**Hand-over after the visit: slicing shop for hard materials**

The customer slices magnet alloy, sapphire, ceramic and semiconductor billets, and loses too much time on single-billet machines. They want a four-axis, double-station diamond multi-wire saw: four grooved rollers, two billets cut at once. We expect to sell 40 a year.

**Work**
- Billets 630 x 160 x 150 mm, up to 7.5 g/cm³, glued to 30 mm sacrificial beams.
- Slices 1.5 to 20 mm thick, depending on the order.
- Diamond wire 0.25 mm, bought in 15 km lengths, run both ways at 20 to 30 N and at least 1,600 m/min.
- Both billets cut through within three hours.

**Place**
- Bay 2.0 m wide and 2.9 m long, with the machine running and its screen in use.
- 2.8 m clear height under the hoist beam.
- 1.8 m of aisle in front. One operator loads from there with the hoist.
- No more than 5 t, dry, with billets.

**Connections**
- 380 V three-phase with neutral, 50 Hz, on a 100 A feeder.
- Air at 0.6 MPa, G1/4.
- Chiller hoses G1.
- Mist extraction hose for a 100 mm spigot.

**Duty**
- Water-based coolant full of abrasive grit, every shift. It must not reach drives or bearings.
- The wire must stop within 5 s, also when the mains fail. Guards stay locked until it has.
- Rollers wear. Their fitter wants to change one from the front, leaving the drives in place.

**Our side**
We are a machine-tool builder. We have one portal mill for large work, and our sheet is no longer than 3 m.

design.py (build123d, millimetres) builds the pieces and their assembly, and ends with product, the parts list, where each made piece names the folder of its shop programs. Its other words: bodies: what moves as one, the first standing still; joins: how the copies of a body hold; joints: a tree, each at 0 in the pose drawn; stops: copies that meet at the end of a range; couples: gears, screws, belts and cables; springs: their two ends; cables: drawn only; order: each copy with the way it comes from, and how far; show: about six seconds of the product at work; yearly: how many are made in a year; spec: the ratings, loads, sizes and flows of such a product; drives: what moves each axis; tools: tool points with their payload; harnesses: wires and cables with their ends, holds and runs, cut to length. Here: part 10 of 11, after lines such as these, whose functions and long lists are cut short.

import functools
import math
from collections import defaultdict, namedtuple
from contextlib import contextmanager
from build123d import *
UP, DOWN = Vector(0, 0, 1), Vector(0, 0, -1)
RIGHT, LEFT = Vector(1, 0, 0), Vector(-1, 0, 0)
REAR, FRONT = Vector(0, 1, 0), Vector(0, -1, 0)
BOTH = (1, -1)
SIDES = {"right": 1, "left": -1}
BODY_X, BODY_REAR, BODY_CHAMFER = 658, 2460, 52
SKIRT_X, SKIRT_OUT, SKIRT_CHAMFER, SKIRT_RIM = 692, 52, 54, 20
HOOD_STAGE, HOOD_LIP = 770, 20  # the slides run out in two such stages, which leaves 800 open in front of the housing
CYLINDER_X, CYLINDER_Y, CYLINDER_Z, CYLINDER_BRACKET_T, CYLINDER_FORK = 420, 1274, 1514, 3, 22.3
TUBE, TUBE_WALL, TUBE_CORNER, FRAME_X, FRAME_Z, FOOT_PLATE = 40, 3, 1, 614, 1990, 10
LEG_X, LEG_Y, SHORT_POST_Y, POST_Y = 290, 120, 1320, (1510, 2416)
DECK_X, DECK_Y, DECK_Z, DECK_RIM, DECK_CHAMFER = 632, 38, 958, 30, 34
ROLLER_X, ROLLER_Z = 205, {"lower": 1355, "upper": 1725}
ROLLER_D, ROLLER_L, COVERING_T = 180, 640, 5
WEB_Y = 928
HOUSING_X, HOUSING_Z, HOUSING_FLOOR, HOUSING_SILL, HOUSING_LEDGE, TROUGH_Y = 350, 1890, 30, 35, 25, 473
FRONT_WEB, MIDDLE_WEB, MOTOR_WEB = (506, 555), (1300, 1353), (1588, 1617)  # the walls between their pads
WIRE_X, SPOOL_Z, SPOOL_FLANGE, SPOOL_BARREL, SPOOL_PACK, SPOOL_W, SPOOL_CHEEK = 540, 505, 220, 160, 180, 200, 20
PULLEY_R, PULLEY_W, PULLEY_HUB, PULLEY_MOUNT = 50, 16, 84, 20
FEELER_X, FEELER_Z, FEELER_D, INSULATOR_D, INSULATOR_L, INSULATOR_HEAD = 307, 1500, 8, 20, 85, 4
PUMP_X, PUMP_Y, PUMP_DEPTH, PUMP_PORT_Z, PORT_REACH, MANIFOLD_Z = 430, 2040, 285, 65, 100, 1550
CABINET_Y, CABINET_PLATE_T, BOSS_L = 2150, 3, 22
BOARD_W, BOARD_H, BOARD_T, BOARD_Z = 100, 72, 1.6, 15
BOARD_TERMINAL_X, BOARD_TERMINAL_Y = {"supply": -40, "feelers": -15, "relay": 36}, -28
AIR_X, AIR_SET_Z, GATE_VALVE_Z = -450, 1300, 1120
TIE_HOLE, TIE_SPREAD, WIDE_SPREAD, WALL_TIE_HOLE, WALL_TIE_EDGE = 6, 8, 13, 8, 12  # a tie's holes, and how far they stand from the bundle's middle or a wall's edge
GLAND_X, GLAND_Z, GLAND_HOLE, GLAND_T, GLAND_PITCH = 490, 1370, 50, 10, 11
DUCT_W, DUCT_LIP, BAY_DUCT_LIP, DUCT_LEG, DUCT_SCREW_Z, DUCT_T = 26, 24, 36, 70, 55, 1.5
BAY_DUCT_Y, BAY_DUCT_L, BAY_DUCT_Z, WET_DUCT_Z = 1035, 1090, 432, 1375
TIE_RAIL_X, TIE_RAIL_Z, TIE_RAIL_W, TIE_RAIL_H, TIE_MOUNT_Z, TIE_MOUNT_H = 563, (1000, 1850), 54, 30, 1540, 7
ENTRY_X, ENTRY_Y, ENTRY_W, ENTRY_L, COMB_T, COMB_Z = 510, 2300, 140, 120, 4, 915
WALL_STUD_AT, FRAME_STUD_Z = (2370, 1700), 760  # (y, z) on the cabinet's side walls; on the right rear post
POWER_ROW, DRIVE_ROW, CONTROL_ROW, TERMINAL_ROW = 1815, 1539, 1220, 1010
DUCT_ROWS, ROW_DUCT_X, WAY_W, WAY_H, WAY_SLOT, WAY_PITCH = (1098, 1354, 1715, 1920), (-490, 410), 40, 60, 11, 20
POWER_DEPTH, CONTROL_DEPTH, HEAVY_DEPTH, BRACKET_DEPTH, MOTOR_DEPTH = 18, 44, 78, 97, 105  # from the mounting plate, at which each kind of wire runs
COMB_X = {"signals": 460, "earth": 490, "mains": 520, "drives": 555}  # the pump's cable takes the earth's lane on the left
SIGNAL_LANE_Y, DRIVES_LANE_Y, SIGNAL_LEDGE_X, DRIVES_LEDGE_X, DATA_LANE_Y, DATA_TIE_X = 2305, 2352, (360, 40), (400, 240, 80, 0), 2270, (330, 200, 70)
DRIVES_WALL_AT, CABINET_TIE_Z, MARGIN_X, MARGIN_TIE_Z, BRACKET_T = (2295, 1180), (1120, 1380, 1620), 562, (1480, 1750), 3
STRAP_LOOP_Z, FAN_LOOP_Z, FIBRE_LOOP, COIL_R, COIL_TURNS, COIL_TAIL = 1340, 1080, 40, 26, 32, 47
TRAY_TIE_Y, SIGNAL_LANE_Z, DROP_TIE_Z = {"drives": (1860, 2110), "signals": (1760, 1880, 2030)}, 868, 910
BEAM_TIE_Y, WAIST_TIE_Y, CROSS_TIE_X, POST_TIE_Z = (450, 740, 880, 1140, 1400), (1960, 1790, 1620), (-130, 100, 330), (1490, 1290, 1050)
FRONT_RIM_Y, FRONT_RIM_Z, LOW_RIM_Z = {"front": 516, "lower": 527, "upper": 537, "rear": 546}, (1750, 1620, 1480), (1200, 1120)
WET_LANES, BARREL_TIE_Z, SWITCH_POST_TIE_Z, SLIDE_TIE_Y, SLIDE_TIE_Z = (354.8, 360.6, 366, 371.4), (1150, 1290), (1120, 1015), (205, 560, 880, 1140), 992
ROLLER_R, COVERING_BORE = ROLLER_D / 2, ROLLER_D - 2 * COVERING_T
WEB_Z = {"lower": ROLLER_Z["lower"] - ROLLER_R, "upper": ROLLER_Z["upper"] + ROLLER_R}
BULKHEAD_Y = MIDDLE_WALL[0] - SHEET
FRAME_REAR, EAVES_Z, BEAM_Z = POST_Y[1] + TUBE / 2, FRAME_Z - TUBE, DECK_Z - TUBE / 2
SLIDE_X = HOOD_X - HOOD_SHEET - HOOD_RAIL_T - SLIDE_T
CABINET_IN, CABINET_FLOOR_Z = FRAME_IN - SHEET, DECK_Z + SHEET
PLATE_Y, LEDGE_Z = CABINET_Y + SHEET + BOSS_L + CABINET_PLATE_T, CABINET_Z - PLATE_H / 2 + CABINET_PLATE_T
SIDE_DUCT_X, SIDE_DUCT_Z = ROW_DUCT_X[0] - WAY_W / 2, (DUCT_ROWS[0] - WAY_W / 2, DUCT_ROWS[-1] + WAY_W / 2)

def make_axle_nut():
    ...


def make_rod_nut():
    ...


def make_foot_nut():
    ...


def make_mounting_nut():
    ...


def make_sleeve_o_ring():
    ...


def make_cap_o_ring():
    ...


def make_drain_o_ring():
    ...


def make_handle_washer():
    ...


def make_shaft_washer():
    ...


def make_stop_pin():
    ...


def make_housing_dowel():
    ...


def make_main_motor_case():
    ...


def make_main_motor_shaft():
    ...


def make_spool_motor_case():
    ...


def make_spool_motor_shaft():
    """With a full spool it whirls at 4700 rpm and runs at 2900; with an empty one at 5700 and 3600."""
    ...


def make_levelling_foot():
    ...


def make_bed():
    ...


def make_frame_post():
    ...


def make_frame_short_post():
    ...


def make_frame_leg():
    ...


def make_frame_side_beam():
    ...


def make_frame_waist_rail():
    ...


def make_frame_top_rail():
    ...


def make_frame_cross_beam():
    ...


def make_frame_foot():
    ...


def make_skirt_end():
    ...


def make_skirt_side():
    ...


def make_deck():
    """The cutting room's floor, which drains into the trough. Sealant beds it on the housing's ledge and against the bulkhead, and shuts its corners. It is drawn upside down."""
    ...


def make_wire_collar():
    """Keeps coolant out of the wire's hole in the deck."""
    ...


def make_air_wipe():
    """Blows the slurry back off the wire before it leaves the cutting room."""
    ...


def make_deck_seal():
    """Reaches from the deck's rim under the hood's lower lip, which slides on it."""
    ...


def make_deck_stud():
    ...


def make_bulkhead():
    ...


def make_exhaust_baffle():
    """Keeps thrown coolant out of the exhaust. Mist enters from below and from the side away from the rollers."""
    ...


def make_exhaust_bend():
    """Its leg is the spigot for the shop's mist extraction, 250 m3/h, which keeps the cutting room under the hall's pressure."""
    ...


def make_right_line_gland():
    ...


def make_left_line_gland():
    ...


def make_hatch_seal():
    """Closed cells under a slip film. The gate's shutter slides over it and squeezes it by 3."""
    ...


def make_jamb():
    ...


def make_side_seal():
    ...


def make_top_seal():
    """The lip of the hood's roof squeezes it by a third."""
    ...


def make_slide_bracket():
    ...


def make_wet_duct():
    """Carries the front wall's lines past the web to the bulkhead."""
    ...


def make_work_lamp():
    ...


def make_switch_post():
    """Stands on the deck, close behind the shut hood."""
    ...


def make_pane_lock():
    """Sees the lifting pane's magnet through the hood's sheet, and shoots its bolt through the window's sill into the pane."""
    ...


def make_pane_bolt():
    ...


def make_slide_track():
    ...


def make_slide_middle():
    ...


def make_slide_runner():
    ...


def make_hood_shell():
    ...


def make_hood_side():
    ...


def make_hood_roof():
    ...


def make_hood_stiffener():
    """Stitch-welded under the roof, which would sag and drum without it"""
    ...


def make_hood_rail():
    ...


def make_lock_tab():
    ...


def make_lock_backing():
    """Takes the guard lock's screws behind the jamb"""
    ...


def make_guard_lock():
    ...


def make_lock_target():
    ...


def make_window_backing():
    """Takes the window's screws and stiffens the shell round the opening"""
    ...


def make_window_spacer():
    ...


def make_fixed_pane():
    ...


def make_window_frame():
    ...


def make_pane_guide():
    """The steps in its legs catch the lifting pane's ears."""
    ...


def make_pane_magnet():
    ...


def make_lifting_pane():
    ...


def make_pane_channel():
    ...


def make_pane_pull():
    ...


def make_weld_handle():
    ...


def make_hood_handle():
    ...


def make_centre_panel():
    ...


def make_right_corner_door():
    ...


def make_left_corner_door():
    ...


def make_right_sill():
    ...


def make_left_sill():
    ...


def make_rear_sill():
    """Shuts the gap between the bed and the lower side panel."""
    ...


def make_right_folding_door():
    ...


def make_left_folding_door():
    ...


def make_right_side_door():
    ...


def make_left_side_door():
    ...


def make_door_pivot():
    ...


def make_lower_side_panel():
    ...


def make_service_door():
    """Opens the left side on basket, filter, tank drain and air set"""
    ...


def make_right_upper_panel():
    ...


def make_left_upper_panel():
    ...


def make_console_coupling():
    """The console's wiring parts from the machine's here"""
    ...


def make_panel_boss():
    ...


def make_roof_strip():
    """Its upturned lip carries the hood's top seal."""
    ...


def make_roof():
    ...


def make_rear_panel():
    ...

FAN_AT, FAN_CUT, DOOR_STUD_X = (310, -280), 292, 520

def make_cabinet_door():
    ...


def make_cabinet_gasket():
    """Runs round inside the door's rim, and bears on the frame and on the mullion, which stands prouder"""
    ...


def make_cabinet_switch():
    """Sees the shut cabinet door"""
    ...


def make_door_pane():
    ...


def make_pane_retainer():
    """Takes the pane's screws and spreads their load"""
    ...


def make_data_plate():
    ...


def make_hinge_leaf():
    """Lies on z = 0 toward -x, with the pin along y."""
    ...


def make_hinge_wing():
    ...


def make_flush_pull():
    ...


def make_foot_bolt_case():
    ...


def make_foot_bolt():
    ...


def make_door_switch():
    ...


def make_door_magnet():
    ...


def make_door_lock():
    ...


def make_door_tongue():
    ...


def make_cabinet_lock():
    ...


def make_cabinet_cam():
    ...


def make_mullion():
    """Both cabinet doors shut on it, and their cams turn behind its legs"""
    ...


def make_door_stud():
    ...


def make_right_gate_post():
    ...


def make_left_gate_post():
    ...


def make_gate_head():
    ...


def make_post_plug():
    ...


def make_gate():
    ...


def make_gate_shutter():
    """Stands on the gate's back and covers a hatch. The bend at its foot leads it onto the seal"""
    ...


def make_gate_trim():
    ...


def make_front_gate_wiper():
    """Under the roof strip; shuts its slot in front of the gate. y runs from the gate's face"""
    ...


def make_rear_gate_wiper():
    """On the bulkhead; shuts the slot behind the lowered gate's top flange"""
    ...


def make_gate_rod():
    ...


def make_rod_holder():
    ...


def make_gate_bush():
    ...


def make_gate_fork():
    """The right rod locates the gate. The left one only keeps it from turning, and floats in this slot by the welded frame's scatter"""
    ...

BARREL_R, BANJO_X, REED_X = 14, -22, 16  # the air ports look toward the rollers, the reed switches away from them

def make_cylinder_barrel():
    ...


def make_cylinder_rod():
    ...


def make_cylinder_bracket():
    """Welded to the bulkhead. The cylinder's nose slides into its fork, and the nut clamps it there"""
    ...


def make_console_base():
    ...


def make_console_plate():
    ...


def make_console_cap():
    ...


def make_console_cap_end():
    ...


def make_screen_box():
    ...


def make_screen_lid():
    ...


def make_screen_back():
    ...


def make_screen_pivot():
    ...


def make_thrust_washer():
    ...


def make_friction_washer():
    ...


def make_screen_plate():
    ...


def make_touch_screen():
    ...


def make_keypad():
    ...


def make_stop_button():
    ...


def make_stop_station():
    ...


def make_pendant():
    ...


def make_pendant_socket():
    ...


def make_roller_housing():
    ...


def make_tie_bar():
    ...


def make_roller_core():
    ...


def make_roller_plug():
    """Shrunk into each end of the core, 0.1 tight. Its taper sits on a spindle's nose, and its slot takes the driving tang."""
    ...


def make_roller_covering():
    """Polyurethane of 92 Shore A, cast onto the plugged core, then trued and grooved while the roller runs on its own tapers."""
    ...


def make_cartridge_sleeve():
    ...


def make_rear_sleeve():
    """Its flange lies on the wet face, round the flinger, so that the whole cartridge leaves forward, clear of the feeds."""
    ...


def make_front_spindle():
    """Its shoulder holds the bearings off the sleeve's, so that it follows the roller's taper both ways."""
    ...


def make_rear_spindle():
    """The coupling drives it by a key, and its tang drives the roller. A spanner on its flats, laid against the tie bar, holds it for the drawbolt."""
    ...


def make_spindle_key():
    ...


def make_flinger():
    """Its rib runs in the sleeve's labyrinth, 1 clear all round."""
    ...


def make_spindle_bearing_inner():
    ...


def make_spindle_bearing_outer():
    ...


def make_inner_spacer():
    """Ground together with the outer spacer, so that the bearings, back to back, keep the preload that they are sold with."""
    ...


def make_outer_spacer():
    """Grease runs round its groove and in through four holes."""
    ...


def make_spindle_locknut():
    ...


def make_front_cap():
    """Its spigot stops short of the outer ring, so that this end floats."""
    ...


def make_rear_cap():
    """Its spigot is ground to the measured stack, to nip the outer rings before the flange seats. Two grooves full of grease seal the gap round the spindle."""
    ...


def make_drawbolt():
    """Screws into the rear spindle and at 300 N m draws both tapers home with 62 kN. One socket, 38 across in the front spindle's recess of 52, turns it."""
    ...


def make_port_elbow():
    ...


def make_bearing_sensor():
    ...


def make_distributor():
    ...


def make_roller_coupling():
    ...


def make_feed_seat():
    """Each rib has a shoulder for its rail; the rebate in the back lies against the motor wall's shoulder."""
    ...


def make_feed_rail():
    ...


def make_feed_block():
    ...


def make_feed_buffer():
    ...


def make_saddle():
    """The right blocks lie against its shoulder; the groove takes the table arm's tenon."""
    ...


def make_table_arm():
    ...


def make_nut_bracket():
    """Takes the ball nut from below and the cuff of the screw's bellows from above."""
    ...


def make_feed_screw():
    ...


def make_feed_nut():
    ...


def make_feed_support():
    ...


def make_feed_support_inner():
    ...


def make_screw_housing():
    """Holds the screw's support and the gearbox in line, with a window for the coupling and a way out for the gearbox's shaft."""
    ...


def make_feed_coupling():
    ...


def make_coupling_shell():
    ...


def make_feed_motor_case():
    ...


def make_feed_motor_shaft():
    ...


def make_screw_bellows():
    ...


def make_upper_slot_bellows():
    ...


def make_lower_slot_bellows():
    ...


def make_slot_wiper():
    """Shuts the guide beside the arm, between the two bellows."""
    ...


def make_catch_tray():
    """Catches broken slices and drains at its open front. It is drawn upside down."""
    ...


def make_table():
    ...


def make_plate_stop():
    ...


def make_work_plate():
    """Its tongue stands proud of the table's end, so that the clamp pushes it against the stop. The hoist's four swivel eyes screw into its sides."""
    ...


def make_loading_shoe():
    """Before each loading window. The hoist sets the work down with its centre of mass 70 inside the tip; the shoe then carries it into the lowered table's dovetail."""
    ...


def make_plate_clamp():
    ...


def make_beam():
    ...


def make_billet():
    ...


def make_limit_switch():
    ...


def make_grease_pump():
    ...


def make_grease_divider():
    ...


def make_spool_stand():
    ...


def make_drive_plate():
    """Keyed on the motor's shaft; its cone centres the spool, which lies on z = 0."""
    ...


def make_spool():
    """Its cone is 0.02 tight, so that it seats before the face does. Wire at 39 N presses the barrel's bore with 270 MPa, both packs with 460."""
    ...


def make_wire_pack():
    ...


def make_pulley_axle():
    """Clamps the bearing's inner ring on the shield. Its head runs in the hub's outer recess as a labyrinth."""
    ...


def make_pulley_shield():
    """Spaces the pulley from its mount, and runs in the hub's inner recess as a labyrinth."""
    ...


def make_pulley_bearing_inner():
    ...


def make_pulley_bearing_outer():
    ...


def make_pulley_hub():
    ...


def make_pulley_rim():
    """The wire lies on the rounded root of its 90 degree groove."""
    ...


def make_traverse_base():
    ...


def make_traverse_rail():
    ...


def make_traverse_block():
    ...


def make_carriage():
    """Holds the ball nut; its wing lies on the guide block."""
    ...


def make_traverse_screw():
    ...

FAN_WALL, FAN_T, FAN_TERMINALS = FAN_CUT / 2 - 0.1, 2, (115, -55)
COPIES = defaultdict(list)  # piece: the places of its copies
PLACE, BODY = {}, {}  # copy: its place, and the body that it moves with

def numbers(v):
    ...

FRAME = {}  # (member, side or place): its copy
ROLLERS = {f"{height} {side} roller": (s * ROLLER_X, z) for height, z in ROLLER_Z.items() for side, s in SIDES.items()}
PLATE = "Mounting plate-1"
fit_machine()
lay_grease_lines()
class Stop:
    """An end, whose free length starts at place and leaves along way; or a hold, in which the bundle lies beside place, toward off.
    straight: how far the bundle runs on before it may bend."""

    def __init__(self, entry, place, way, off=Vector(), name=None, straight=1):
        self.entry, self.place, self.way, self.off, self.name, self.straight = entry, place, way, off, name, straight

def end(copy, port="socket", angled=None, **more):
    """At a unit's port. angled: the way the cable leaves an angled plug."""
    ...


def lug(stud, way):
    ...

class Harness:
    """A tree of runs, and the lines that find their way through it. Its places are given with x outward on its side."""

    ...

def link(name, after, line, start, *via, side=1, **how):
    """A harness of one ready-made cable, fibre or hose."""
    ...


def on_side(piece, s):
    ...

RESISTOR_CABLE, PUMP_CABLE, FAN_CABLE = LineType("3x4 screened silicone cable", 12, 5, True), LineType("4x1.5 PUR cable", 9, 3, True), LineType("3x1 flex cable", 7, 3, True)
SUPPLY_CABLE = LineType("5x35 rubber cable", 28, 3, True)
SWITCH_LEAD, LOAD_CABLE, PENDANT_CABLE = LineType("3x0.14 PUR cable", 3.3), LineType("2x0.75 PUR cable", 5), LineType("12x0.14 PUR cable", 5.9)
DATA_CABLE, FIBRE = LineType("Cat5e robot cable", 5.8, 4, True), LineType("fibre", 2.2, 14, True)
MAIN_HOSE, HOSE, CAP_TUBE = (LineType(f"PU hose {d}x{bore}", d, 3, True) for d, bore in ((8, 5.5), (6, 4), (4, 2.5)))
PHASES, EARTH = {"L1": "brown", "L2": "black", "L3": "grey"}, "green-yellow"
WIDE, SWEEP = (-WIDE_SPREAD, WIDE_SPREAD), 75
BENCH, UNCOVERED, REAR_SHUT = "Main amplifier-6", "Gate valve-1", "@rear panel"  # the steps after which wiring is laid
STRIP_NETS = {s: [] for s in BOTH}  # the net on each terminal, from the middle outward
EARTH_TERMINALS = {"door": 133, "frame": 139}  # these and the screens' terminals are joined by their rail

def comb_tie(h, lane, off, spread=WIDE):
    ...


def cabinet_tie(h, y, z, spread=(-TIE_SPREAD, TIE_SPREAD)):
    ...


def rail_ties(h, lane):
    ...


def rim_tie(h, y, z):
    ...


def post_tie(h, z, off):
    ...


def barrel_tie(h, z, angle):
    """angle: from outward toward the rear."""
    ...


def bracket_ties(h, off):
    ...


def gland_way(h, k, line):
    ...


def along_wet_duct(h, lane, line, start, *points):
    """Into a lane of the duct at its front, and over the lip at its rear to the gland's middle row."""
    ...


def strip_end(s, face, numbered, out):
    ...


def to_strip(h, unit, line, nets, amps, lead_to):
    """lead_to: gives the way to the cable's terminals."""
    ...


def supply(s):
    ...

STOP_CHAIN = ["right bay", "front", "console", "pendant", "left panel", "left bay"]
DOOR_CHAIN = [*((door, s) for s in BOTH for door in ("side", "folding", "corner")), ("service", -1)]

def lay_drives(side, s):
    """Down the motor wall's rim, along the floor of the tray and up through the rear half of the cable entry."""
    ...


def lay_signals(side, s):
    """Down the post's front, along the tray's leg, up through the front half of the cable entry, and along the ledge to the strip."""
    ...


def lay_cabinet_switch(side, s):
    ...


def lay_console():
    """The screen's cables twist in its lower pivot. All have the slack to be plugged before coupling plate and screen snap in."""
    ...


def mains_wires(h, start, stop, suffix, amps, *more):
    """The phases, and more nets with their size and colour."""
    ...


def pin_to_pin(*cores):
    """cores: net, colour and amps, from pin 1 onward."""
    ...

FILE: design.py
def lay_mains():
    h, box = Harness("Supply cable", REAR_SHUT), end("Main switch-1", "supply")
    x, y, floor_z = box.place.X, BODY_REAR + SKIRT_OUT + 150, SUPPLY_CABLE.d / 2 + 1
    outside = Stop({"by": "open", "at": [-SKIRT_X, y, floor_z], "out": numbers(RIGHT)}, Vector(-SKIRT_X, y, floor_z), RIGHT, name="Site")
    h.lay(box, h.grip("Cable gland-1", (x, BODY_REAR + 12, box.place.Z), 52), (x, y, box.place.Z), (x, y, floor_z), outside)
    cores = [*((phase, colour, 72) for phase, colour in PHASES.items()), ("N", "blue 16 mm2", 3), ("PE", f"{EARTH} 16 mm2", 0)]
    h.cable(SUPPLY_CABLE, box, outside, pin_to_pin(*cores))

    h, load, trip, line_filter = Harness("Mains lead", REAR_SHUT), end("Main switch-1", "load"), end("Main switch-1", "trip"), end("Line filter-1", "line")
    comb, x, y = comb_tie(h, "mains", FRONT), COMB_X["mains"], ENTRY_Y - 16
    h.lay(load, (x, y, load.place.Z), comb, line_filter, cover="orange sleeve")
    mains_wires(h, load, line_filter, "SWITCHED", 72, ("N_SWITCHED", 16, "blue"), ("PE", 16, EARTH))
    h.lay(trip, (x, y, trip.place.Z), comb)
    to_strip(h, trip, LOAD_CABLE, ["TRIP", None, supply(1)[1]], 0.5, lambda column: [comb, (x - 20, y - 18, TERMINAL_ROW + 25), (column + 20, y + 5, TERMINAL_ROW + 20)])

    h, start, stop = Harness("Filter to breaker", BENCH), end("Line filter-1", "load"), end("Breaker-1", "line")
    ties, over = [h.tie(PLATE, (MARGIN_X, PLATE_Y, z), UP, REAR, CABINET_PLATE_T, WIDE) for z in MARGIN_TIE_Z], stop.place.Z + 45
    h.lay(start, (MARGIN_X, PLATE_Y + 25, DRIVE_ROW - 150), *ties, (MARGIN_X, PLATE_Y + 14, over), (stop.place.X, stop.place.Y, over), stop, cover="sleeve")
    mains_wires(h, start, stop, "FILTERED", 72, ("N_FILTERED", 16, "blue"))
    for name, start, stop, suffix, amps in (("Breaker to contactor", end("Breaker-1", "load"), end("Contactor-1", "bottom"), "FUSED", 67),
                                            ("Between contactors", end("Contactor-1", "top"), end("Contactor-2", "top"), "K1", 67),
                                            ("Contactor to link", end("Contactor-2", "bottom"), end("Link supply-1", "line"), "K2", 64)):
        h, z = Harness(name, BENCH), stop.place.Z + 42 * start.way.Z
        h.lay(start, *((unit.place.X, unit.place.Y, z) for unit in (start, stop) if start.way.dot(stop.way) > 0), stop, cover="sleeve")
        mains_wires(h, start, stop, suffix, amps)
    h, start, stop = Harness("Link to fuses", BENCH), end("Link supply-1", "link"), end("Link fuses-1", "feed")
    h.lay(start, stop, cover="sleeve")
    for k, (net, colour) in enumerate((("DC+", "red"), ("DC-", "black")), 1):
        h.wire(net, start, k, stop, k, 35, colour, 68)


def lay_pump_cable():
    """Behind the cross beam to the left cable entry, and up the cabinet's wall."""
    h, plug, starter = Harness("Pump", UNCOVERED, -1), end("Pump-1"), end("Pump starter-1", "motor")
    (x, y, z), face, wall_y = h.outward(plug.place), CABINET_Y + 30 + TUBE / 2, starter.place.Y
    beam = [h.tie(FRAME["cross beam", "cabinet"], (tie_x, face, BEAM_Z), RIGHT, REAR, TUBE_WALL) for tie_x in CROSS_TIE_X]
    low, high = SIGNAL_LANE_Z - 5, starter.place.Z - 48
    h.lay(plug, (x + 50, y, z), (x + 60, face - 50, low + 20), (x + 80, face + 20, low + 30), *beam, (COMB_X["signals"] - 40, ENTRY_Y + 25, low),
          (COMB_X["earth"], ENTRY_Y + 10, low), comb_tie(h, "earth", REAR, (-TIE_SPREAD, TIE_SPREAD)), (COMB_X["earth"], ENTRY_Y + 8, TERMINAL_ROW),
          *(cabinet_tie(h, wall_y, tie_z) for tie_z in CABINET_TIE_Z), (CABINET_IN - 5, wall_y, high), (abs(starter.place.X), wall_y, high), starter)
    cores = [*((f"PUMP_{phase}", colour, 2.6) for phase, colour in zip("UVW", PHASES.values())), ("PE", EARTH, 0)]
    h.cable(PUMP_CABLE, plug, starter, pin_to_pin(*cores))


def earth_wire(h, strip, stud, mm2):
    h.wire("PE", strip, *strip.entry["pins"], stud, 1, mm2, EARTH, 0)


def lay_door_earth(side, s):
    """From the strip up the wall to its stud, and in a hanging loop to the door. On the left the fan's lead goes with it."""
    h, y = Harness(f"{side.capitalize()} cabinet door", UNCOVERED, s), WALL_STUD_AT[0]
    strip, wall, door = strip_end(s, "field", [EARTH_TERMINALS["door"]], REAR), lug(on_side("Door stud", s), DOWN), lug(f"Door stud-{3 + BOTH.index(s)}", DOWN)
    ties, x, z = [cabinet_tie(h, y, tie_z) for tie_z in CABINET_TIE_Z], abs(strip.place.X), TERMINAL_ROW + 40
    h.lay(strip, (x, strip.place.Y + 22, strip.place.Z), (x + 40, DRIVES_LANE_Y - 22, z), (COMB_X["earth"] + 10, DRIVES_LANE_Y - 22, z), (CABINET_IN - 4, y, z), *ties, wall)
    h.lay(ties[-1], (CABINET_IN - 16, y, STRAP_LOOP_Z), (DOOR_STUD_X, door.place.Y - 15, STRAP_LOOP_Z), door, slack=10)
    earth_wire(h, strip, wall, 6)
    h.wire("PE", wall, 1, door, 1, 6, f"{EARTH} flex", 0)
    if s < 0:
        fan, breaker = end("Filter fan-1", "terminals"), end("Control breaker-1", "fan")
        (x, fan_y, z), (breaker_x, breaker_y, top) = h.outward(fan.place), h.outward(breaker.place) + DOWN * 26
        case = h.tie("Filter fan-1", (abs(fan.entry["at"][0]), fan_y, z - 140), UP, RIGHT, FAN_T)
        h.lay(fan, (x + 32, fan_y, z), (x + 32, fan_y, z - 55), case)
        h.lay(case, (x, fan_y, FAN_LOOP_Z), (CABINET_IN - 20, y + 5, FAN_LOOP_Z), ties[1], slack=10)
        h.lay(ties[-1], (CABINET_IN - 30, y - 25, top), (breaker_x, breaker_y + 70, top), (breaker_x, breaker_y, top), breaker)
        h.cable(FAN_CABLE, fan, breaker, pin_to_pin(("L_220", "brown", 0.5), ("N_220", "blue", 0.5), ("PE", EARTH, 0)))


def lay_frame_earth():
    h, strip, stud = Harness("Frame earth", UNCOVERED), strip_end(1, "field", [EARTH_TERMINALS["frame"]], REAR), lug("Earth stud-1", FRONT)
    x, y, z = COMB_X["earth"], ENTRY_Y + 6, TERMINAL_ROW + 12
    h.lay(strip, (strip.place.X, y - 25, strip.place.Z), (strip.place.X + 45, y + 8, z), (x, y + 8, z), comb_tie(h, "earth", REAR, (-TIE_SPREAD, TIE_SPREAD)),
          (x, y, FRAME_STUD_Z), (stud.place.X - 3, y + 30, FRAME_STUD_Z), stud)
    earth_wire(h, strip, stud, 16)


# ---------------------------------------------------------------- air

def lay_air(side, s):
    """From air set and gate valve over the waist rail and up the post's rear, to the rear distributor and through the gland to the cylinder."""
    h, x = Harness(f"{side.capitalize()} air", UNCOVERED, s), FRAME_X
    rail = [h.tie(FRAME["waist rail", s], (x, y, DECK_Z), REAR, UP, TUBE_WALL) for y in WAIST_TIE_Y]
    post, gland = [post_tie(h, z, REAR) for z in POST_TIE_Z[:0:-1]], h.fork((GLAND_X - 28, BULKHEAD_Y + 125, GLAND_Z), REAR)
    y = POST_Y[0] + TUBE / 2 + 6
    h.lay(*rail, (x, y, DECK_Z + 7), *post, (x, y + 6, GLAND_Z), (GLAND_X - 28, y + 6, GLAND_Z), gland)
    if s > 0:
        face, fork = CABINET_Y + 30 - TUBE / 2, h.fork((AIR_X + 10, CABINET_Y - 60, GATE_VALVE_Z - 70), UP)
        beam = [h.tie(FRAME["cross beam", "cabinet"], (-tie_x, face, BEAM_Z), RIGHT, FRONT, TUBE_WALL) for tie_x in (*CROSS_TIE_X[::-1], -PUMP_X)]
        h.lay(fork, (AIR_X + 10, face - 12, BEAM_Z), *beam, (PUMP_X + 85, face - 8, BEAM_Z), (PUMP_X + 90, PUMP_Y + 20, DECK_Z + 15), (x, PUMP_Y - 15, DECK_Z + 10), rail[0])
    else:
        fork = h.fork((-AIR_X + 70, CABINET_Y - 100, GATE_VALVE_Z - 50), (1, -0.5, -1))
        h.lay(fork, rail[0])
    purge, distributor = end("Air set-1", f"{side} purge"), end(f"Distributor-{3 + BOTH.index(s)}", "end 2" if s > 0 else "end 1")
    (foot_x, foot_y, foot_z), z = h.outward(distributor.place), distributor.place.Z - 40
    h.lay(purge, h.outward(purge.place) + FRONT * 55, fork)
    h.lay(post[0], (x, y + 12, z), (HOUSING_X + 55, POST_Y[0], z), (HOUSING_X + 50, foot_y + 60, z - 10), (foot_x, foot_y, z - 10), distributor)
    h.cable(HOSE, purge, distributor)
    for end_name, k, lift in (("upper", 0, 50), ("lower", 7, -28)):
        valve, barrel, way = end("Gate valve-1", f"{side} {end_name} air"), end(on_side("Cylinder barrel", s), f"{end_name} air"), gland_way(h, k, HOSE)
        ties, z = [barrel_tie(h, tie_z, 180) for tie_z in BARREL_TIE_Z if lift < 0], GLAND_Z + lift
        h.lay(valve, h.outward(valve.place) + FRONT * (36 if lift > 0 else 27), fork)
        h.lay(barrel, *ties, (CYLINDER_X + BANJO_X, CYLINDER_Y - 10, z), (CYLINDER_X + 10, CYLINDER_Y - 52, z),
              (abs(way.place.X), CYLINDER_Y - 40, way.place.Z + lift / 5), way, gland)
        h.cable(HOSE, valve, barrel)


def lay_seal_air(side, s):
    """On from the rear distributor to the front one, and from that to the air wipe."""
    hand, (front, rear) = side.capitalize(), (f"Distributor-{k + BOTH.index(s)}" for k in (1, 3))
    h, start, stop = Harness(f"{hand} seal air", UNCOVERED, s), end(front, "face"), end(rear, "end 1" if s > 0 else "end 2")
    (x, y, z), over = h.outward(start.place), WET_DUCT_Z + DUCT_LIP + 24
    way = along_wet_duct(h, 0, HOSE, start, (x + 28, y, z), (x + 20, y + 60, over), (WET_LANES[0] + 2, y + 130, over))
    x, y, z = h.outward(stop.place)
    h.lay(way, (abs(way.place.X), y + 22, GLAND_Z), (x + 50, y + 22, z + 40), (x, y, z + 40), stop)
    h.cable(HOSE, start, stop)
    h = Harness(f"{hand} air wipe", "Air wipe-2" if s > 0 else "Slide bracket-2", s)
    start, wipe = end(front, "end 1" if s > 0 else "end 2"), end(on_side("Air wipe", s), "air")
    y, z = FRONT_RIM_Y["front"], wipe.place.Z
    along = [(WIRE_X, y, z)] if s > 0 else [(SLIDE_X - 9, y, SLIDE_TIE_Z), *bracket_ties(h, LEFT)[1:]]
    h.lay(start, rim_tie(h, y, LOW_RIM_Z[1]), (HOUSING_X + 4, y, z), *along, wipe)
    h.cable(HOSE, start, wipe)


def lay_cap_tubes(side, s):
    """Air and grease from each distributor to the caps of both rollers on its side."""
    elbows = [end(f"Port elbow-{k + 1}", "tube") for k in range(len(COPIES["Port elbow"]))]
    for wall, first, e in (("front", 1, -1), ("rear", 3, 1)):
        name, copy = f"{side.capitalize()} {wall} caps", f"Distributor-{first + BOTH.index(s)}"
        outlets = sorted((end(copy, f"tube {k}") for k in range(4)), key=lambda outlet: outlet.place.Z)
        inlets = sorted((elbow for elbow in elbows if elbow.place.X * s > 0 and (elbow.place.Y - WEB_Y) * e > 0), key=lambda elbow: (round(elbow.place.Z), abs(elbow.place.X)))
        h = Harness(f"{name}, upper", "Tie mount-2", s)
        tie = rim_tie(h, FRONT_RIM_Y["front"], TIE_MOUNT_Z) if e < 0 else h.tie(on_side("Tie mount", s), (HOUSING_X + TIE_MOUNT_H, sum(MIDDLE_WEB) / 2, TIE_MOUNT_Z), UP, RIGHT)
        for k, (outlet, inlet) in enumerate(zip(outlets, inlets)):
            (x, y, z), (cap_x, cap_y, cap_z), wide = h.outward(outlet.place), h.outward(inlet.place), 1 - k % 2
            sag = (cap_x, cap_y, cap_z - 28 - 16 * wide)
            if k < 2:
                link(f"{name}, lower {k + 1}", h.after, CAP_TUBE, outlet, (x, cap_y - 16 * e * wide, z), (ROLLER_X + 85, cap_y, sag[2]), sag, inlet, side=s)
            else:
                h.lay(outlet, (x, y + e * (20 + 8 * wide), z), (x - 5, y + e * 18, FEELER_Z - 45), tie,
                      (HOUSING_X + 18, tie.place.Y, sag[2]), (ROLLER_X + 125, cap_y, sag[2]), sag, inlet)
                h.cable(CAP_TUBE, outlet, inlet)


def lay_air_supply():
    h, inlet, air_set = Harness("Air supply", REAR_SHUT, -1), end("Air inlet-1", "air"), end("Air set-1", "inlet")
    rail, (x, y, z) = rail_ties(h, "thick"), h.outward(inlet.place)
    lane_x, lane_y = abs(rail[0].place.X), air_set.place.Y
    h.lay(air_set, (lane_x + 12, lane_y, air_set.place.Z), *rail, (lane_x, lane_y, DECK_Z + 10), (x + 10, lane_y + 15, BEAM_Z - 45), (x + 10, lane_y + 70, z - 15), inlet)
    h.cable(MAIN_HOSE, inlet, air_set)
    link("Gate air", "Gate valve-1", MAIN_HOSE, end("Air set-1", "outlet"), end("Gate valve-1", "inlet"))

# ================================================================ wiring of the mounting plate

def lay_loom(name, depth, table, gauges):
    """Single wires in the ducts, at depth from the plate. table: the nets on each end, from pin 1 onward; what follows a slash only tells wires
    of one net apart. Ends of one net are looped through, by twin ferrules. gauges: a net's size, colour and amps, if it is no plain signal."""
    h, y, forks, pins = Harness(name, BENCH), PLATE_Y + depth, defaultdict(dict), defaultdict(list)
    for unit, nets in table.items():
        row = min(DUCT_ROWS, key=lambda z: abs(z - unit.place.Z))
        slot = WAY_PITCH * round(unit.place.X / WAY_PITCH) if unit.place.X < ROW_DUCT_X[1] else unit.place.X
        x = min(slot, ROW_DUCT_X[1] + WAY_PITCH / 2) - WAY_PITCH
        fork = forks[row].setdefault(x, h.fork((x, y, row), RIGHT))
        h.lay(fork, (slot, y, row), *[(slot, y, row - unit.way.Z * (WAY_W / 2 + 2))] * (abs(slot - unit.place.X) > 3), unit)
        for pin, net in enumerate(nets, 1):
            net, own_name = net if isinstance(net, tuple) else (net, net and net.partition("/")[0])
            pins[net].append(((-row, slot), unit, [*unit.entry.get("pins", range(1, len(nets) + 1))][pin - 1], own_name))
    junctions = [h.fork((SIDE_DUCT_X, y, row + (1 if row == DUCT_ROWS[0] else -1) * 1.5 * WAY_PITCH), UP) for row in DUCT_ROWS]
    h.lay(*junctions, duct="Side duct-1")
    for k, (junction, row) in enumerate(zip(junctions, DUCT_ROWS), 1):
        along = [forks[row][x] for x in sorted(forks[row])]
        if along:
            h.lay(junction, (SIDE_DUCT_X, y, row), along[0], duct="Side duct-1" if along[0].place.X < SIDE_DUCT_X + WAY_W + WAY_PITCH else f"Wiring duct-{k}")
            h.lay(*along, duct=f"Wiring duct-{k}")
    for net in filter(None, pins):
        chain = sorted(pins[net], key=lambda pin: pin[0])
        for (_, *start, first_name), (_, *stop, second_name) in zip(chain, chain[1:]):
            if start[0] is not stop[0]:  # a plug-in bridge joins neighbours on a strip
                h.wire(">".join(dict.fromkeys((first_name, second_name))), *start, *stop, *gauges.get(net, (0.5, "blue", 0.1)))


AMPLIFIERS = [*(f"Main amplifier-{k}" for k in range(6, 0, -1)), "Tension amplifier-2", "Small amplifier-2", "Small amplifier-1", "Tension amplifier-1"]
LINK_LOADS = {"Main amplifier": (4, 10), "Tension amplifier": (1.5, 4), "Small amplifier": (1.5, 1.5), "Link converter": (1.5, 0.5)}  # mm2 and amps
CHANNELS = {"AMPLIFIERS": (1, 4.5), "CONTROLLER": (0.75, 3.2), "SAFETY": (0.75, 3), "RIGHT": (0.75, 1.5), "LEFT": (0.75, 1.5), "SCREEN": (0.75, 0.75)}  # the circuit protector's
OUTPUTS = {"LAMP": 0.8, "GREASE": 1, "TRIP": 0.5, "UNLOCK_DOORS": 1.5, "UNLOCK_HOOD": 0.6, "K1": 0.3, "K2": 0.3}  # amps


def lay_power_loom():
    """The DC link from its fuses, the earths from their bar, 220 V, and the pump starter's tap."""
    fed = [*AMPLIFIERS[5::-1], *sorted(AMPLIFIERS[6:], reverse=True), "Link converter-1"]
    pump, tap, single = [f"{phase}_K2" for phase in PHASES], ["L1_FUSED", "N_FUSED"], ["L_220", "N_220"]
    table = {end("Contactor-2", "tap"): pump, end("Pump starter-1", "line"): pump, end("Breaker-1", "tap"): tap, end("Control breaker-1", "line"): tap,
             end("Control breaker-1", "load"): single, end("Power supply-1", "input"): [*single, "PE/12"],
             end("Line filter-1", "earth"): ["PE/filter"], end("Earth bar-1", "X1"): ["PE/filter"],
             end("Link supply-1", "earth"): ["PE/link"], end("Earth bar-1", "X2"): ["PE/link"],
             **{end("Earth bar-1", f"X{3 + j}"): [f"PE/{k}" for k in range(1 + j, 13, 3)] for j in range(3)}}
    gauges = {**{net: (6, colour, 2.6) for net, colour in zip(pump, PHASES.values())}, tap[0]: (6, "brown", 2), tap[1]: (6, "blue", 2),
              single[0]: (1.5, "brown", 1.5), single[1]: (1.5, "blue", 1.5), "PE/12": (1.5, EARTH, 0), "PE/filter": (16, EARTH, 0), "PE/link": (16, EARTH, 0)}
    for k, copy in enumerate(fed, 1):
        (mm2, amps), nets = LINK_LOADS[copy.rpartition("-")[0]], [f"DC+_{k}", f"DC-_{k}", f"PE/{k}"]
        table.update({end("Link fuses-1", f"way {k}"): nets[:2], end(copy, "link" if copy in AMPLIFIERS else "input"): nets})
        gauges.update(zip(nets, ((mm2, "red", amps), (mm2, "black", amps), (mm2, EARTH, 0))))
    lay_loom("Power loom", POWER_DEPTH, table, gauges)
    for (side, s), port in zip(SIDES.items(), ("X6", "X7")):
        table = {end("Earth bar-1", port): ["PE"], strip_end(s, "panel", [EARTH_TERMINALS["frame"]], UP): ["PE"]}
        lay_loom(f"{side.capitalize()} strip's earth", POWER_DEPTH, table, {"PE": (16, EARTH, 0)})


def board_end(name, ref):
    p = Plane(PLACE["Detector board-1"]).from_local_coords((BOARD_TERMINAL_X[name], BOARD_TERMINAL_Y - 9.6, BOARD_T + 5.1))
    return Stop({"board": "Detector board-1", "ref": ref}, p, DOWN, name=f"Detector {ref}")


def lay_control_loom():
    """24 V and the signals. Plug-in bridges join a strip's supplies and unlock terminals, so that each of these takes one wire."""
    table, still, mirror = {}, [f"STILL_{k}" for k in range(len(AMPLIFIERS) + 1)], [f"MIRROR_{k}" for k in range(3)]
    (drive_plus, plus, safe_plus, *_), (drive_minus, minus, safe_minus, *_) = feeds, returns = [[f"{pole}_{channel}" for channel in CHANNELS] for pole in ("+24V", "0V")]
    for s, nets in STRIP_NETS.items():
        bridged = (*supply(s), "UNLOCK_DOORS", "UNLOCK_HOOD")
        wired = {k: net for k, net in enumerate(nets, 1) if net not in (None, "SCREEN") and not (net in bridged and net in nets[:k - 1])}
        for first in range(1, len(nets), 8):  # eight terminals share a slot of the duct
            numbered = [k for k in wired if first <= k < first + 8]
            if numbered:
                table[strip_end(s, "panel", numbered, UP)] = [wired[k] for k in numbered]
    for k, copy in enumerate(AMPLIFIERS):
        table[end(copy, "control")] = [drive_plus, drive_minus, "TORQUE_A", "TORQUE_B", "SLOW", *still[k:k + 2]]
    for k in (1, 2):
        table[end(f"Contactor-{k}", "coil")] = [f"K{k}", safe_minus, *mirror[k - 1:k + 1]]
    sources = {copy: [f"+24V/{copy}", f"0V/{copy}"] for copy in ("Power supply-1", "Link converter-1")}
    handshake = ["SAFE", "BRAKE_ALL", "MAY_OPEN", "SETTING_UP"]
    table.update({**{end(copy, "output"): nets for copy, nets in sources.items()}, end("Circuit protector-1", "supply"): sum(sources.values(), []),
                  end("Circuit protector-1", "channels"): feeds, end("Circuit protector-1", "returns"): [*returns, "0V/earth"], end("Earth bar-1", "minus"): ["0V/earth"],
                  end("Link supply-1", "control"): [drive_plus, drive_minus, "LINK_ON", "LINK_READY"], end("Pump starter-1", "coil"): ["PUMP", minus, plus, "PUMP_TRIPPED"],
                  end("Controller-1", "X6"): [plus, minus, "PUMP", "PUMP_TRIPPED", "LINK_ON", "LINK_READY", *handshake],
                  board_end("supply", "J1"): [(plus, "SUPPLY"), (minus, "GND")], board_end("feelers", "J2"): ["RIGHT_FEELER", "LEFT_FEELER"],
                  board_end("relay", "J3"): [("WIRE_WHOLE", "CONTACT"), (plus, "COMMON")]})
    chains = [f"{chain}_{channel}{k}" for chain, k in (("STOP", 0), ("STOP", len(STOP_CHAIN)), ("DOORS", len(DOOR_CHAIN)), ("HOOD", 2), ("CABINET", 2)) for channel in "AB"]
    safety = [*chains, "ENABLE_A", "ENABLE_B", "SET_UP", "RIGHT_GATE_DOWN", "LEFT_GATE_DOWN", "DUMP", "DUMP_SHUT", "UNLOCK_DOORS", "UNLOCK_HOOD", "TRIP",
              safe_plus, safe_minus, "RESET", "TORQUE_A", "TORQUE_B", "SLOW", still[0], still[-1], "K1", "K2", mirror[0], mirror[-1], *handshake]
    named = [net[0] if isinstance(net, tuple) else net for nets in (*table.values(), safety) for net in nets]
    inputs = [net for net in named if named.count(net) == 1]  # whatever ends nowhere else is the controller's
    for copy, nets in (("Safety relay-1", safety), ("Controller-1", inputs)):
        table.update({end(copy, f"X{k // 10 + 1}"): nets[k:k + 10] for k in range(0, len(nets), 10)})
    gauges = {net: (0.5, "blue", amps) for net, amps in OUTPUTS.items()}
    for (mm2, amps), nets in (*zip(CHANNELS.values(), zip(feeds, returns)), *(((2.5, 10), nets) for nets in sources.values())):
        gauges.update({net: (mm2, colour, amps) for net, colour in zip(nets, ("blue", "blue-white"))})
    lay_loom("Control loom", CONTROL_DEPTH, table, {**gauges, "0V/earth": (2.5, "pink", 0)})


def lay_fibres():
    """Three lines of amplifiers start at the controller; each amplifier passes the fibre on."""
    lines = [(AMPLIFIERS[3::-1], "right", "left"), ([*AMPLIFIERS[4:6], "Link supply-1"], "left", "right"), (AMPLIFIERS[6:], "left", "right")]
    for k, (units, entering, leaving) in enumerate(lines, 1):
        starts = [end("Controller-1", f"fibre {k}"), *(end(copy, f"{leaving} fibre") for copy in units[:-1])]
        for start, copy in zip(starts, units):
            stop = end(copy, f"{entering} fibre")
            _, y, z = turn = stop.place + stop.way * FIBRE_LOOP
            first = [(start.place.X, y + 8, start.place.Z)] * (start is starts[0])
            over = [(start.place.X, y, z), turn] if not first or stop.way.Z > 0 else []
            link(f"Fibre to {copy}", BENCH, FIBRE, start, *first, *over, stop)


def lay_wiring():
    for lay_side in (lay_cabinet_switch, lay_drives, lay_signals, lay_air, lay_seal_air, lay_cap_tubes):
        for side, s in SIDES.items():
            lay_side(side, s)
    lay_console()
    lay_air_supply()
    lay_mains()
    lay_pump_cable()
    for side, s in SIDES.items():
        lay_door_earth(side, s)
    lay_frame_earth()
    lay_power_loom()
    lay_control_loom()
    lay_fibres()


lay_wiring()


# ================================================================ assembly and product

def copies(piece, shape):
    return [where * shape for where in COPIES[piece]]


def running(turns):
    """Rollers, spools and pulleys after the rollers have turned by so many degrees."""
    moves = {roller: turns for roller in ROLLERS}
    for side, s in SIDES.items():
        moves[f"{side} spool"] = s * turns * ROLLER_D / SPOOL_PACK
        for pulley, sense in PULLEY_SENSE.items():
            moves[f"{side} {pulley} pulley"] = s * sense * turns * ROLLER_R / PULLEY_R
    return moves


def both(joint_name, right, left=None):
    return {f"right {joint_name}": right, f"left {joint_name}": right if left is None else left}


def feeding(lift):
    return {f"{station} feed": lift for station in WEB_Z}


def guards(opened):
    return {**both("hood slide", HOOD_STAGE * opened), "hood": HOOD_STAGE * opened, "right folding door": 100 * opened, "right side door": 100 * opened}


PULLEY_SENSE = {"traverse": 1, "tension": -1, "load": 1, "deck": 1, "web": -1}

if __name__ == "__main__":
    assembly = Compound(children=[
        *copies("Axle nut", make_axle_nut()),  # Axle nut
        *copies("Rod nut", make_rod_nut()),  # Rod nut
        *copies("Foot nut", make_foot_nut()),  # Foot nut
        *copies("Mounting nut", make_mounting_nut()),  # Mounting nut
        *copies("Sleeve o ring", make_sleeve_o_ring()),  # Sleeve o ring
        *copies("Cap o ring", make_cap_o_ring()),  # Cap o ring
        *copies("Drain o ring", make_drain_o_ring()),  # Drain o ring
        *copies("Handle washer", make_handle_washer()),  # Handle washer
        *copies("Shaft washer", make_shaft_washer()),  # Shaft washer
        *copies("Stop pin", make_stop_pin()),  # Stop pin
        *copies("Housing dowel", make_housing_dowel()),  # Housing dowel
        *copies("Main motor case", make_main_motor_case()),  # Main motor case
        *copies("Main motor shaft", make_main_motor_shaft()),  # Main motor shaft
        *copies("Spool motor case", make_spool_motor_case()),  # Spool motor case
        *copies("Spool motor shaft", make_spool_motor_shaft()),  # Spool motor shaft
        *copies("Levelling foot", make_levelling_foot()),  # Levelling foot
        *copies("Bed", make_bed()),  # Bed
        *copies("Frame post", make_frame_post()),  # Frame post
        *copies("Frame short post", make_frame_short_post()),  # Frame short post
        *copies("Frame leg", make_frame_leg()),  # Frame leg
        *copies("Frame side beam", make_frame_side_beam()),  # Frame side beam
        *copies("Frame waist rail", make_frame_waist_rail()),  # Frame waist rail
        *copies("Frame top rail", make_frame_top_rail()),  # Frame top rail
        *copies("Frame cross beam", make_frame_cross_beam()),  # Frame cross beam
        *copies("Frame foot", make_frame_foot()),  # Frame foot
        *copies("Skirt end", make_skirt_end()),  # Skirt end
        *copies("Skirt side", make_skirt_side()),  # Skirt side
        *copies("Deck", make_deck()),  # Deck
        *copies("Wire collar", make_wire_collar()),  # Wire collar
        *copies("Air wipe", make_air_wipe()),  # Air wipe
        *copies("Deck seal", make_deck_seal()),  # Deck seal
        *copies("Deck stud", make_deck_stud()),  # Deck stud
        *copies("Bulkhead", make_bulkhead()),  # Bulkhead
        *copies("Exhaust baffle", make_exhaust_baffle()),  # Exhaust baffle
        *copies("Exhaust bend", make_exhaust_bend()),  # Exhaust bend
        *copies("Right line gland", make_right_line_gland()),  # Right line gland
        *copies("Left line gland", make_left_line_gland()),  # Left line gland
        *copies("Hatch seal", make_hatch_seal()),  # Hatch seal
        *copies("Jamb", make_jamb()),  # Jamb
        *copies("Side seal", make_side_seal()),  # Side seal
        *copies("Top seal", make_top_seal()),  # Top seal
        *copies("Slide bracket", make_slide_bracket()),  # Slide bracket
        *copies("Wet duct", make_wet_duct()),  # Wet duct
        *copies("Work lamp", make_work_lamp()),  # Work lamp
        *copies("Switch post", make_switch_post()),  # Switch post
        *copies("Pane lock", make_pane_lock()),  # Pane lock
        *copies("Pane bolt", make_pane_bolt()),  # Pane bolt
        *copies("Slide track", make_slide_track()),  # Slide track
        *copies("Slide middle", make_slide_middle()),  # Slide middle
        *copies("Slide runner", make_slide_runner()),  # Slide runner
        *copies("Hood shell", make_hood_shell()),  # Hood shell
        *copies("Hood side", make_hood_side()),  # Hood side
        *copies("Hood roof", make_hood_roof()),  # Hood roof
        *copies("Hood stiffener", make_hood_stiffener()),  # Hood stiffener
        *copies("Hood rail", make_hood_rail()),  # Hood rail
        *copies("Lock tab", make_lock_tab()),  # Lock tab
        *copies("Lock backing", make_lock_backing()),  # Lock backing
        *copies("Guard lock", make_guard_lock()),  # Guard lock
        *copies("Lock target", make_lock_target()),  # Lock target
        *copies("Window backing", make_window_backing()),  # Window backing
        *copies("Window spacer", make_window_spacer()),  # Window spacer
        *copies("Fixed pane", make_fixed_pane()),  # Fixed pane
        *copies("Window frame", make_window_frame()),  # Window frame
        *copies("Pane guide", make_pane_guide()),  # Pane guide
        *copies("Pane magnet", make_pane_magnet()),  # Pane magnet
        *copies("Lifting pane", make_lifting_pane()),  # Lifting pane
        *copies("Pane channel", make_pane_channel()),  # Pane channel
        *copies("Pane pull", make_pane_pull()),  # Pane pull
        *copies("Weld handle", make_weld_handle()),  # Weld handle
        *copies("Hood handle", make_hood_handle()),  # Hood handle
        *copies("Centre panel", make_centre_panel()),  # Centre panel
        *copies("Right corner door", make_right_corner_door()),  # Right corner door
        *copies("Left corner door", make_left_corner_door()),  # Left corner door
        *copies("Right sill", make_right_sill()),  # Right sill
        *copies("Left sill", make_left_sill()),  # Left sill
        *copies("Rear sill", make_rear_sill()),  # Rear sill
        *copies("Right folding door", make_right_folding_door()),  # Right folding door
        *copies("Left folding door", make_left_folding_door()),  # Left folding door
        *copies("Right side door", make_right_side_door()),  # Right side door
        *copies("Left side door", make_left_side_door()),  # Left side door
        *copies("Door pivot", make_door_pivot()),  # Door pivot
        *copies("Lower side panel", make_lower_side_panel()),  # Lower side panel
        *copies("Service door", make_service_door()),  # Service door
        *copies("Right upper panel", make_right_upper_panel()),  # Right upper panel
        *copies("Left upper panel", make_left_upper_panel()),  # Left upper panel
        *copies("Console coupling", make_console_coupling()),  # Console coupling
        *copies("Panel boss", make_panel_boss()),  # Panel boss
        *copies("Roof strip", make_roof_strip()),  # Roof strip
        *copies("Roof", make_roof()),  # Roof
        *copies("Rear panel", make_rear_panel()),  # Rear panel
        *copies("Cabinet door", make_cabinet_door()),  # Cabinet door
        *copies("Cabinet gasket", make_cabinet_gasket()),  # Cabinet gasket
        *copies("Cabinet switch", make_cabinet_switch()),  # Cabinet switch
        *copies("Door pane", make_door_pane()),  # Door pane
        *copies("Pane retainer", make_pane_retainer()),  # Pane retainer
        *copies("Data plate", make_data_plate()),  # Data plate
        *copies("Hinge leaf", make_hinge_leaf()),  # Hinge leaf
        *copies("Hinge wing", make_hinge_wing()),  # Hinge wing
        *copies("Flush pull", make_flush_pull()),  # Flush pull
        *copies("Foot bolt case", make_foot_bolt_case()),  # Foot bolt case
        *copies("Foot bolt", make_foot_bolt()),  # Foot bolt
        *copies("Door switch", make_door_switch()),  # Door switch
        *copies("Door magnet", make_door_magnet()),  # Door magnet
        *copies("Door lock", make_door_lock()),  # Door lock
        *copies("Door tongue", make_door_tongue()),  # Door tongue
        *copies("Cabinet lock", make_cabinet_lock()),  # Cabinet lock
        *copies("Cabinet cam", make_cabinet_cam()),  # Cabinet cam
        *copies("Mullion", make_mullion()),  # Mullion
        *copies("Door stud", make_door_stud()),  # Door stud
        *copies("Right gate post", make_right_gate_post()),  # Right gate post
        *copies("Left gate post", make_left_gate_post()),  # Left gate post
        *copies("Gate head", make_gate_head()),  # Gate head
        *copies("Post plug", make_post_plug()),  # Post plug
        *copies("Gate", make_gate()),  # Gate
        *copies("Gate shutter", make_gate_shutter()),  # Gate shutter
        *copies("Gate trim", make_gate_trim()),  # Gate trim
        *copies("Front gate wiper", make_front_gate_wiper()),  # Front gate wiper
        *copies("Rear gate wiper", make_rear_gate_wiper()),  # Rear gate wiper
        *copies("Gate rod", make_gate_rod()),  # Gate rod
        *copies("Rod holder", make_rod_holder()),  # Rod holder
        *copies("Gate bush", make_gate_bush()),  # Gate bush
        *copies("Gate fork", make_gate_fork()),  # Gate fork
        *copies("Cylinder barrel", make_cylinder_barrel()),  # Cylinder barrel
        *copies("Cylinder rod", make_cylinder_rod()),  # Cylinder rod
        *copies("Cylinder bracket", make_cylinder_bracket()),  # Cylinder bracket
        *copies("Console base", make_console_base()),  # Console base
        *copies("Console plate", make_console_plate()),  # Console plate
        *copies("Console cap", make_console_cap()),  # Console cap
        *copies("Console cap end", make_console_cap_end()),  # Console cap end
        *copies("Screen box", make_screen_box()),  # Screen box
        *copies("Screen lid", make_screen_lid()),  # Screen lid
        *copies("Screen back", make_screen_back()),  # Screen back
        *copies("Screen pivot", make_screen_pivot()),  # Screen pivot
        *copies("Thrust washer", make_thrust_washer()),  # Thrust washer
        *copies("Friction washer", make_friction_washer()),  # Friction washer
        *copies("Screen plate", make_screen_plate()),  # Screen plate
        *copies("Touch screen", make_touch_screen()),  # Touch screen
        *copies("Keypad", make_keypad()),  # Keypad
        *copies("Stop button", make_stop_button()),  # Stop button
        *copies("Stop station", make_stop_station()),  # Stop station
        *copies("Pendant", make_pendant()),  # Pendant
        *copies("Pendant socket", make_pendant_socket()),  # Pendant socket
        *copies("Roller housing", make_roller_housing()),  # Roller housing
        *copies("Tie bar", make_tie_bar()),  # Tie bar
        *copies("Roller core", make_roller_core()),  # Roller core
        *copies("Roller plug", make_roller_plug()),  # Roller plug
        *copies("Roller covering", make_roller_covering()),  # Roller covering
        *copies("Cartridge sleeve", make_cartridge_sleeve()),  # Cartridge sleeve
        *copies("Rear sleeve", make_rear_sleeve()),  # Rear sleeve
        *copies("Front spindle", make_front_spindle()),  # Front spindle
        *copies("Rear spindle", make_rear_spindle()),  # Rear spindle
        *copies("Spindle key", make_spindle_key()),  # Spindle key
        *copies("Flinger", make_flinger()),  # Flinger
        *copies("Spindle bearing inner", make_spindle_bearing_inner()),  # Spindle bearing inner
        *copies("Spindle bearing outer", make_spindle_bearing_outer()),  # Spindle bearing outer
        *copies("Inner spacer", make_inner_spacer()),  # Inner spacer
        *copies("Outer spacer", make_outer_spacer()),  # Outer spacer
        *copies("Spindle locknut", make_spindle_locknut()),  # Spindle locknut
        *copies("Front cap", make_front_cap()),  # Front cap
        *copies("Rear cap", make_rear_cap()),  # Rear cap
        *copies("Drawbolt", make_drawbolt()),  # Drawbolt
        *copies("Port elbow", make_port_elbow()),  # Port elbow
        *copies("Bearing sensor", make_bearing_sensor()),  # Bearing sensor
        *copies("Distributor", make_distributor()),  # Distributor
        *copies("Roller coupling", make_roller_coupling()),  # Roller coupling
        *copies("Feed seat", make_feed_seat()),  # Feed seat
        *copies("Feed rail", make_feed_rail()),  # Feed rail
        *copies("Feed block", make_feed_block()),  # Feed block
        *copies("Feed buffer", make_feed_buffer()),  # Feed buffer
        *copies("Saddle", make_saddle()),  # Saddle
        *copies("Table arm", make_table_arm()),  # Table arm
        *copies("Nut bracket", make_nut_bracket()),  # Nut bracket
        *copies("Feed screw", make_feed_screw()),  # Feed screw
        *copies("Feed nut", make_feed_nut()),  # Feed nut
        *copies("Feed support", make_feed_support()),  # Feed support
        *copies("Feed support inner", make_feed_support_inner()),  # Feed support inner
        *copies("Screw housing", make_screw_housing()),  # Screw housing
        *copies("Feed coupling", make_feed_coupling()),  # Feed coupling
        *copies("Coupling shell", make_coupling_shell()),  # Coupling shell
        *copies("Feed motor case", make_feed_motor_case()),  # Feed motor case
        *copies("Feed motor shaft", make_feed_motor_shaft()),  # Feed motor shaft
        *copies("Screw bellows", make_screw_bellows()),  # Screw bellows
        *copies("Upper slot bellows", make_upper_slot_bellows()),  # Upper slot bellows
        *copies("Lower slot bellows", make_lower_slot_bellows()),  # Lower slot bellows
        *copies("Slot wiper", make_slot_wiper()),  # Slot wiper
        *copies("Catch tray", make_catch_tray()),  # Catch tray
        *copies("Table", make_table()),  # Table
        *copies("Plate stop", make_plate_stop()),  # Plate stop
        *copies("Work plate", make_work_plate()),  # Work plate
        *copies("Loading shoe", make_loading_shoe()),  # Loading shoe
        *copies("Plate clamp", make_plate_clamp()),  # Plate clamp
        *copies("Beam", make_beam()),  # Beam
        *copies("Billet", make_billet()),  # Billet
        *copies("Limit switch", make_limit_switch()),  # Limit switch
        *copies("Grease pump", make_grease_pump()),  # Grease pump
        *copies("Grease divider", make_grease_divider()),  # Grease divider
        *copies("Spool stand", make_spool_stand()),  # Spool stand
        *copies("Drive plate", make_drive_plate()),  # Drive plate
        *copies("Spool", make_spool()),  # Spool
        *copies("Wire pack", make_wire_pack()),  # Wire pack
        *copies("Pulley axle", make_pulley_axle()),  # Pulley axle
        *copies("Pulley shield", make_pulley_shield()),  # Pulley shield
        *copies("Pulley bearing inner", make_pulley_bearing_inner()),  # Pulley bearing inner
        *copies("Pulley bearing outer", make_pulley_bearing_outer()),  # Pulley bearing outer
        *copies("Pulley hub", make_pulley_hub()),  # Pulley hub
        *copies("Pulley rim", make_pulley_rim()),  # Pulley rim
        *copies("Traverse base", make_traverse_base()),  # Traverse base
        *copies("Traverse rail", make_traverse_rail()),  # Traverse rail
        *copies("Traverse block", make_traverse_block()),  # Traverse block
        *copies("Carriage", make_carriage()),  # Carriage
        *copies("Traverse screw", make_traverse_screw()),  # Traverse screw
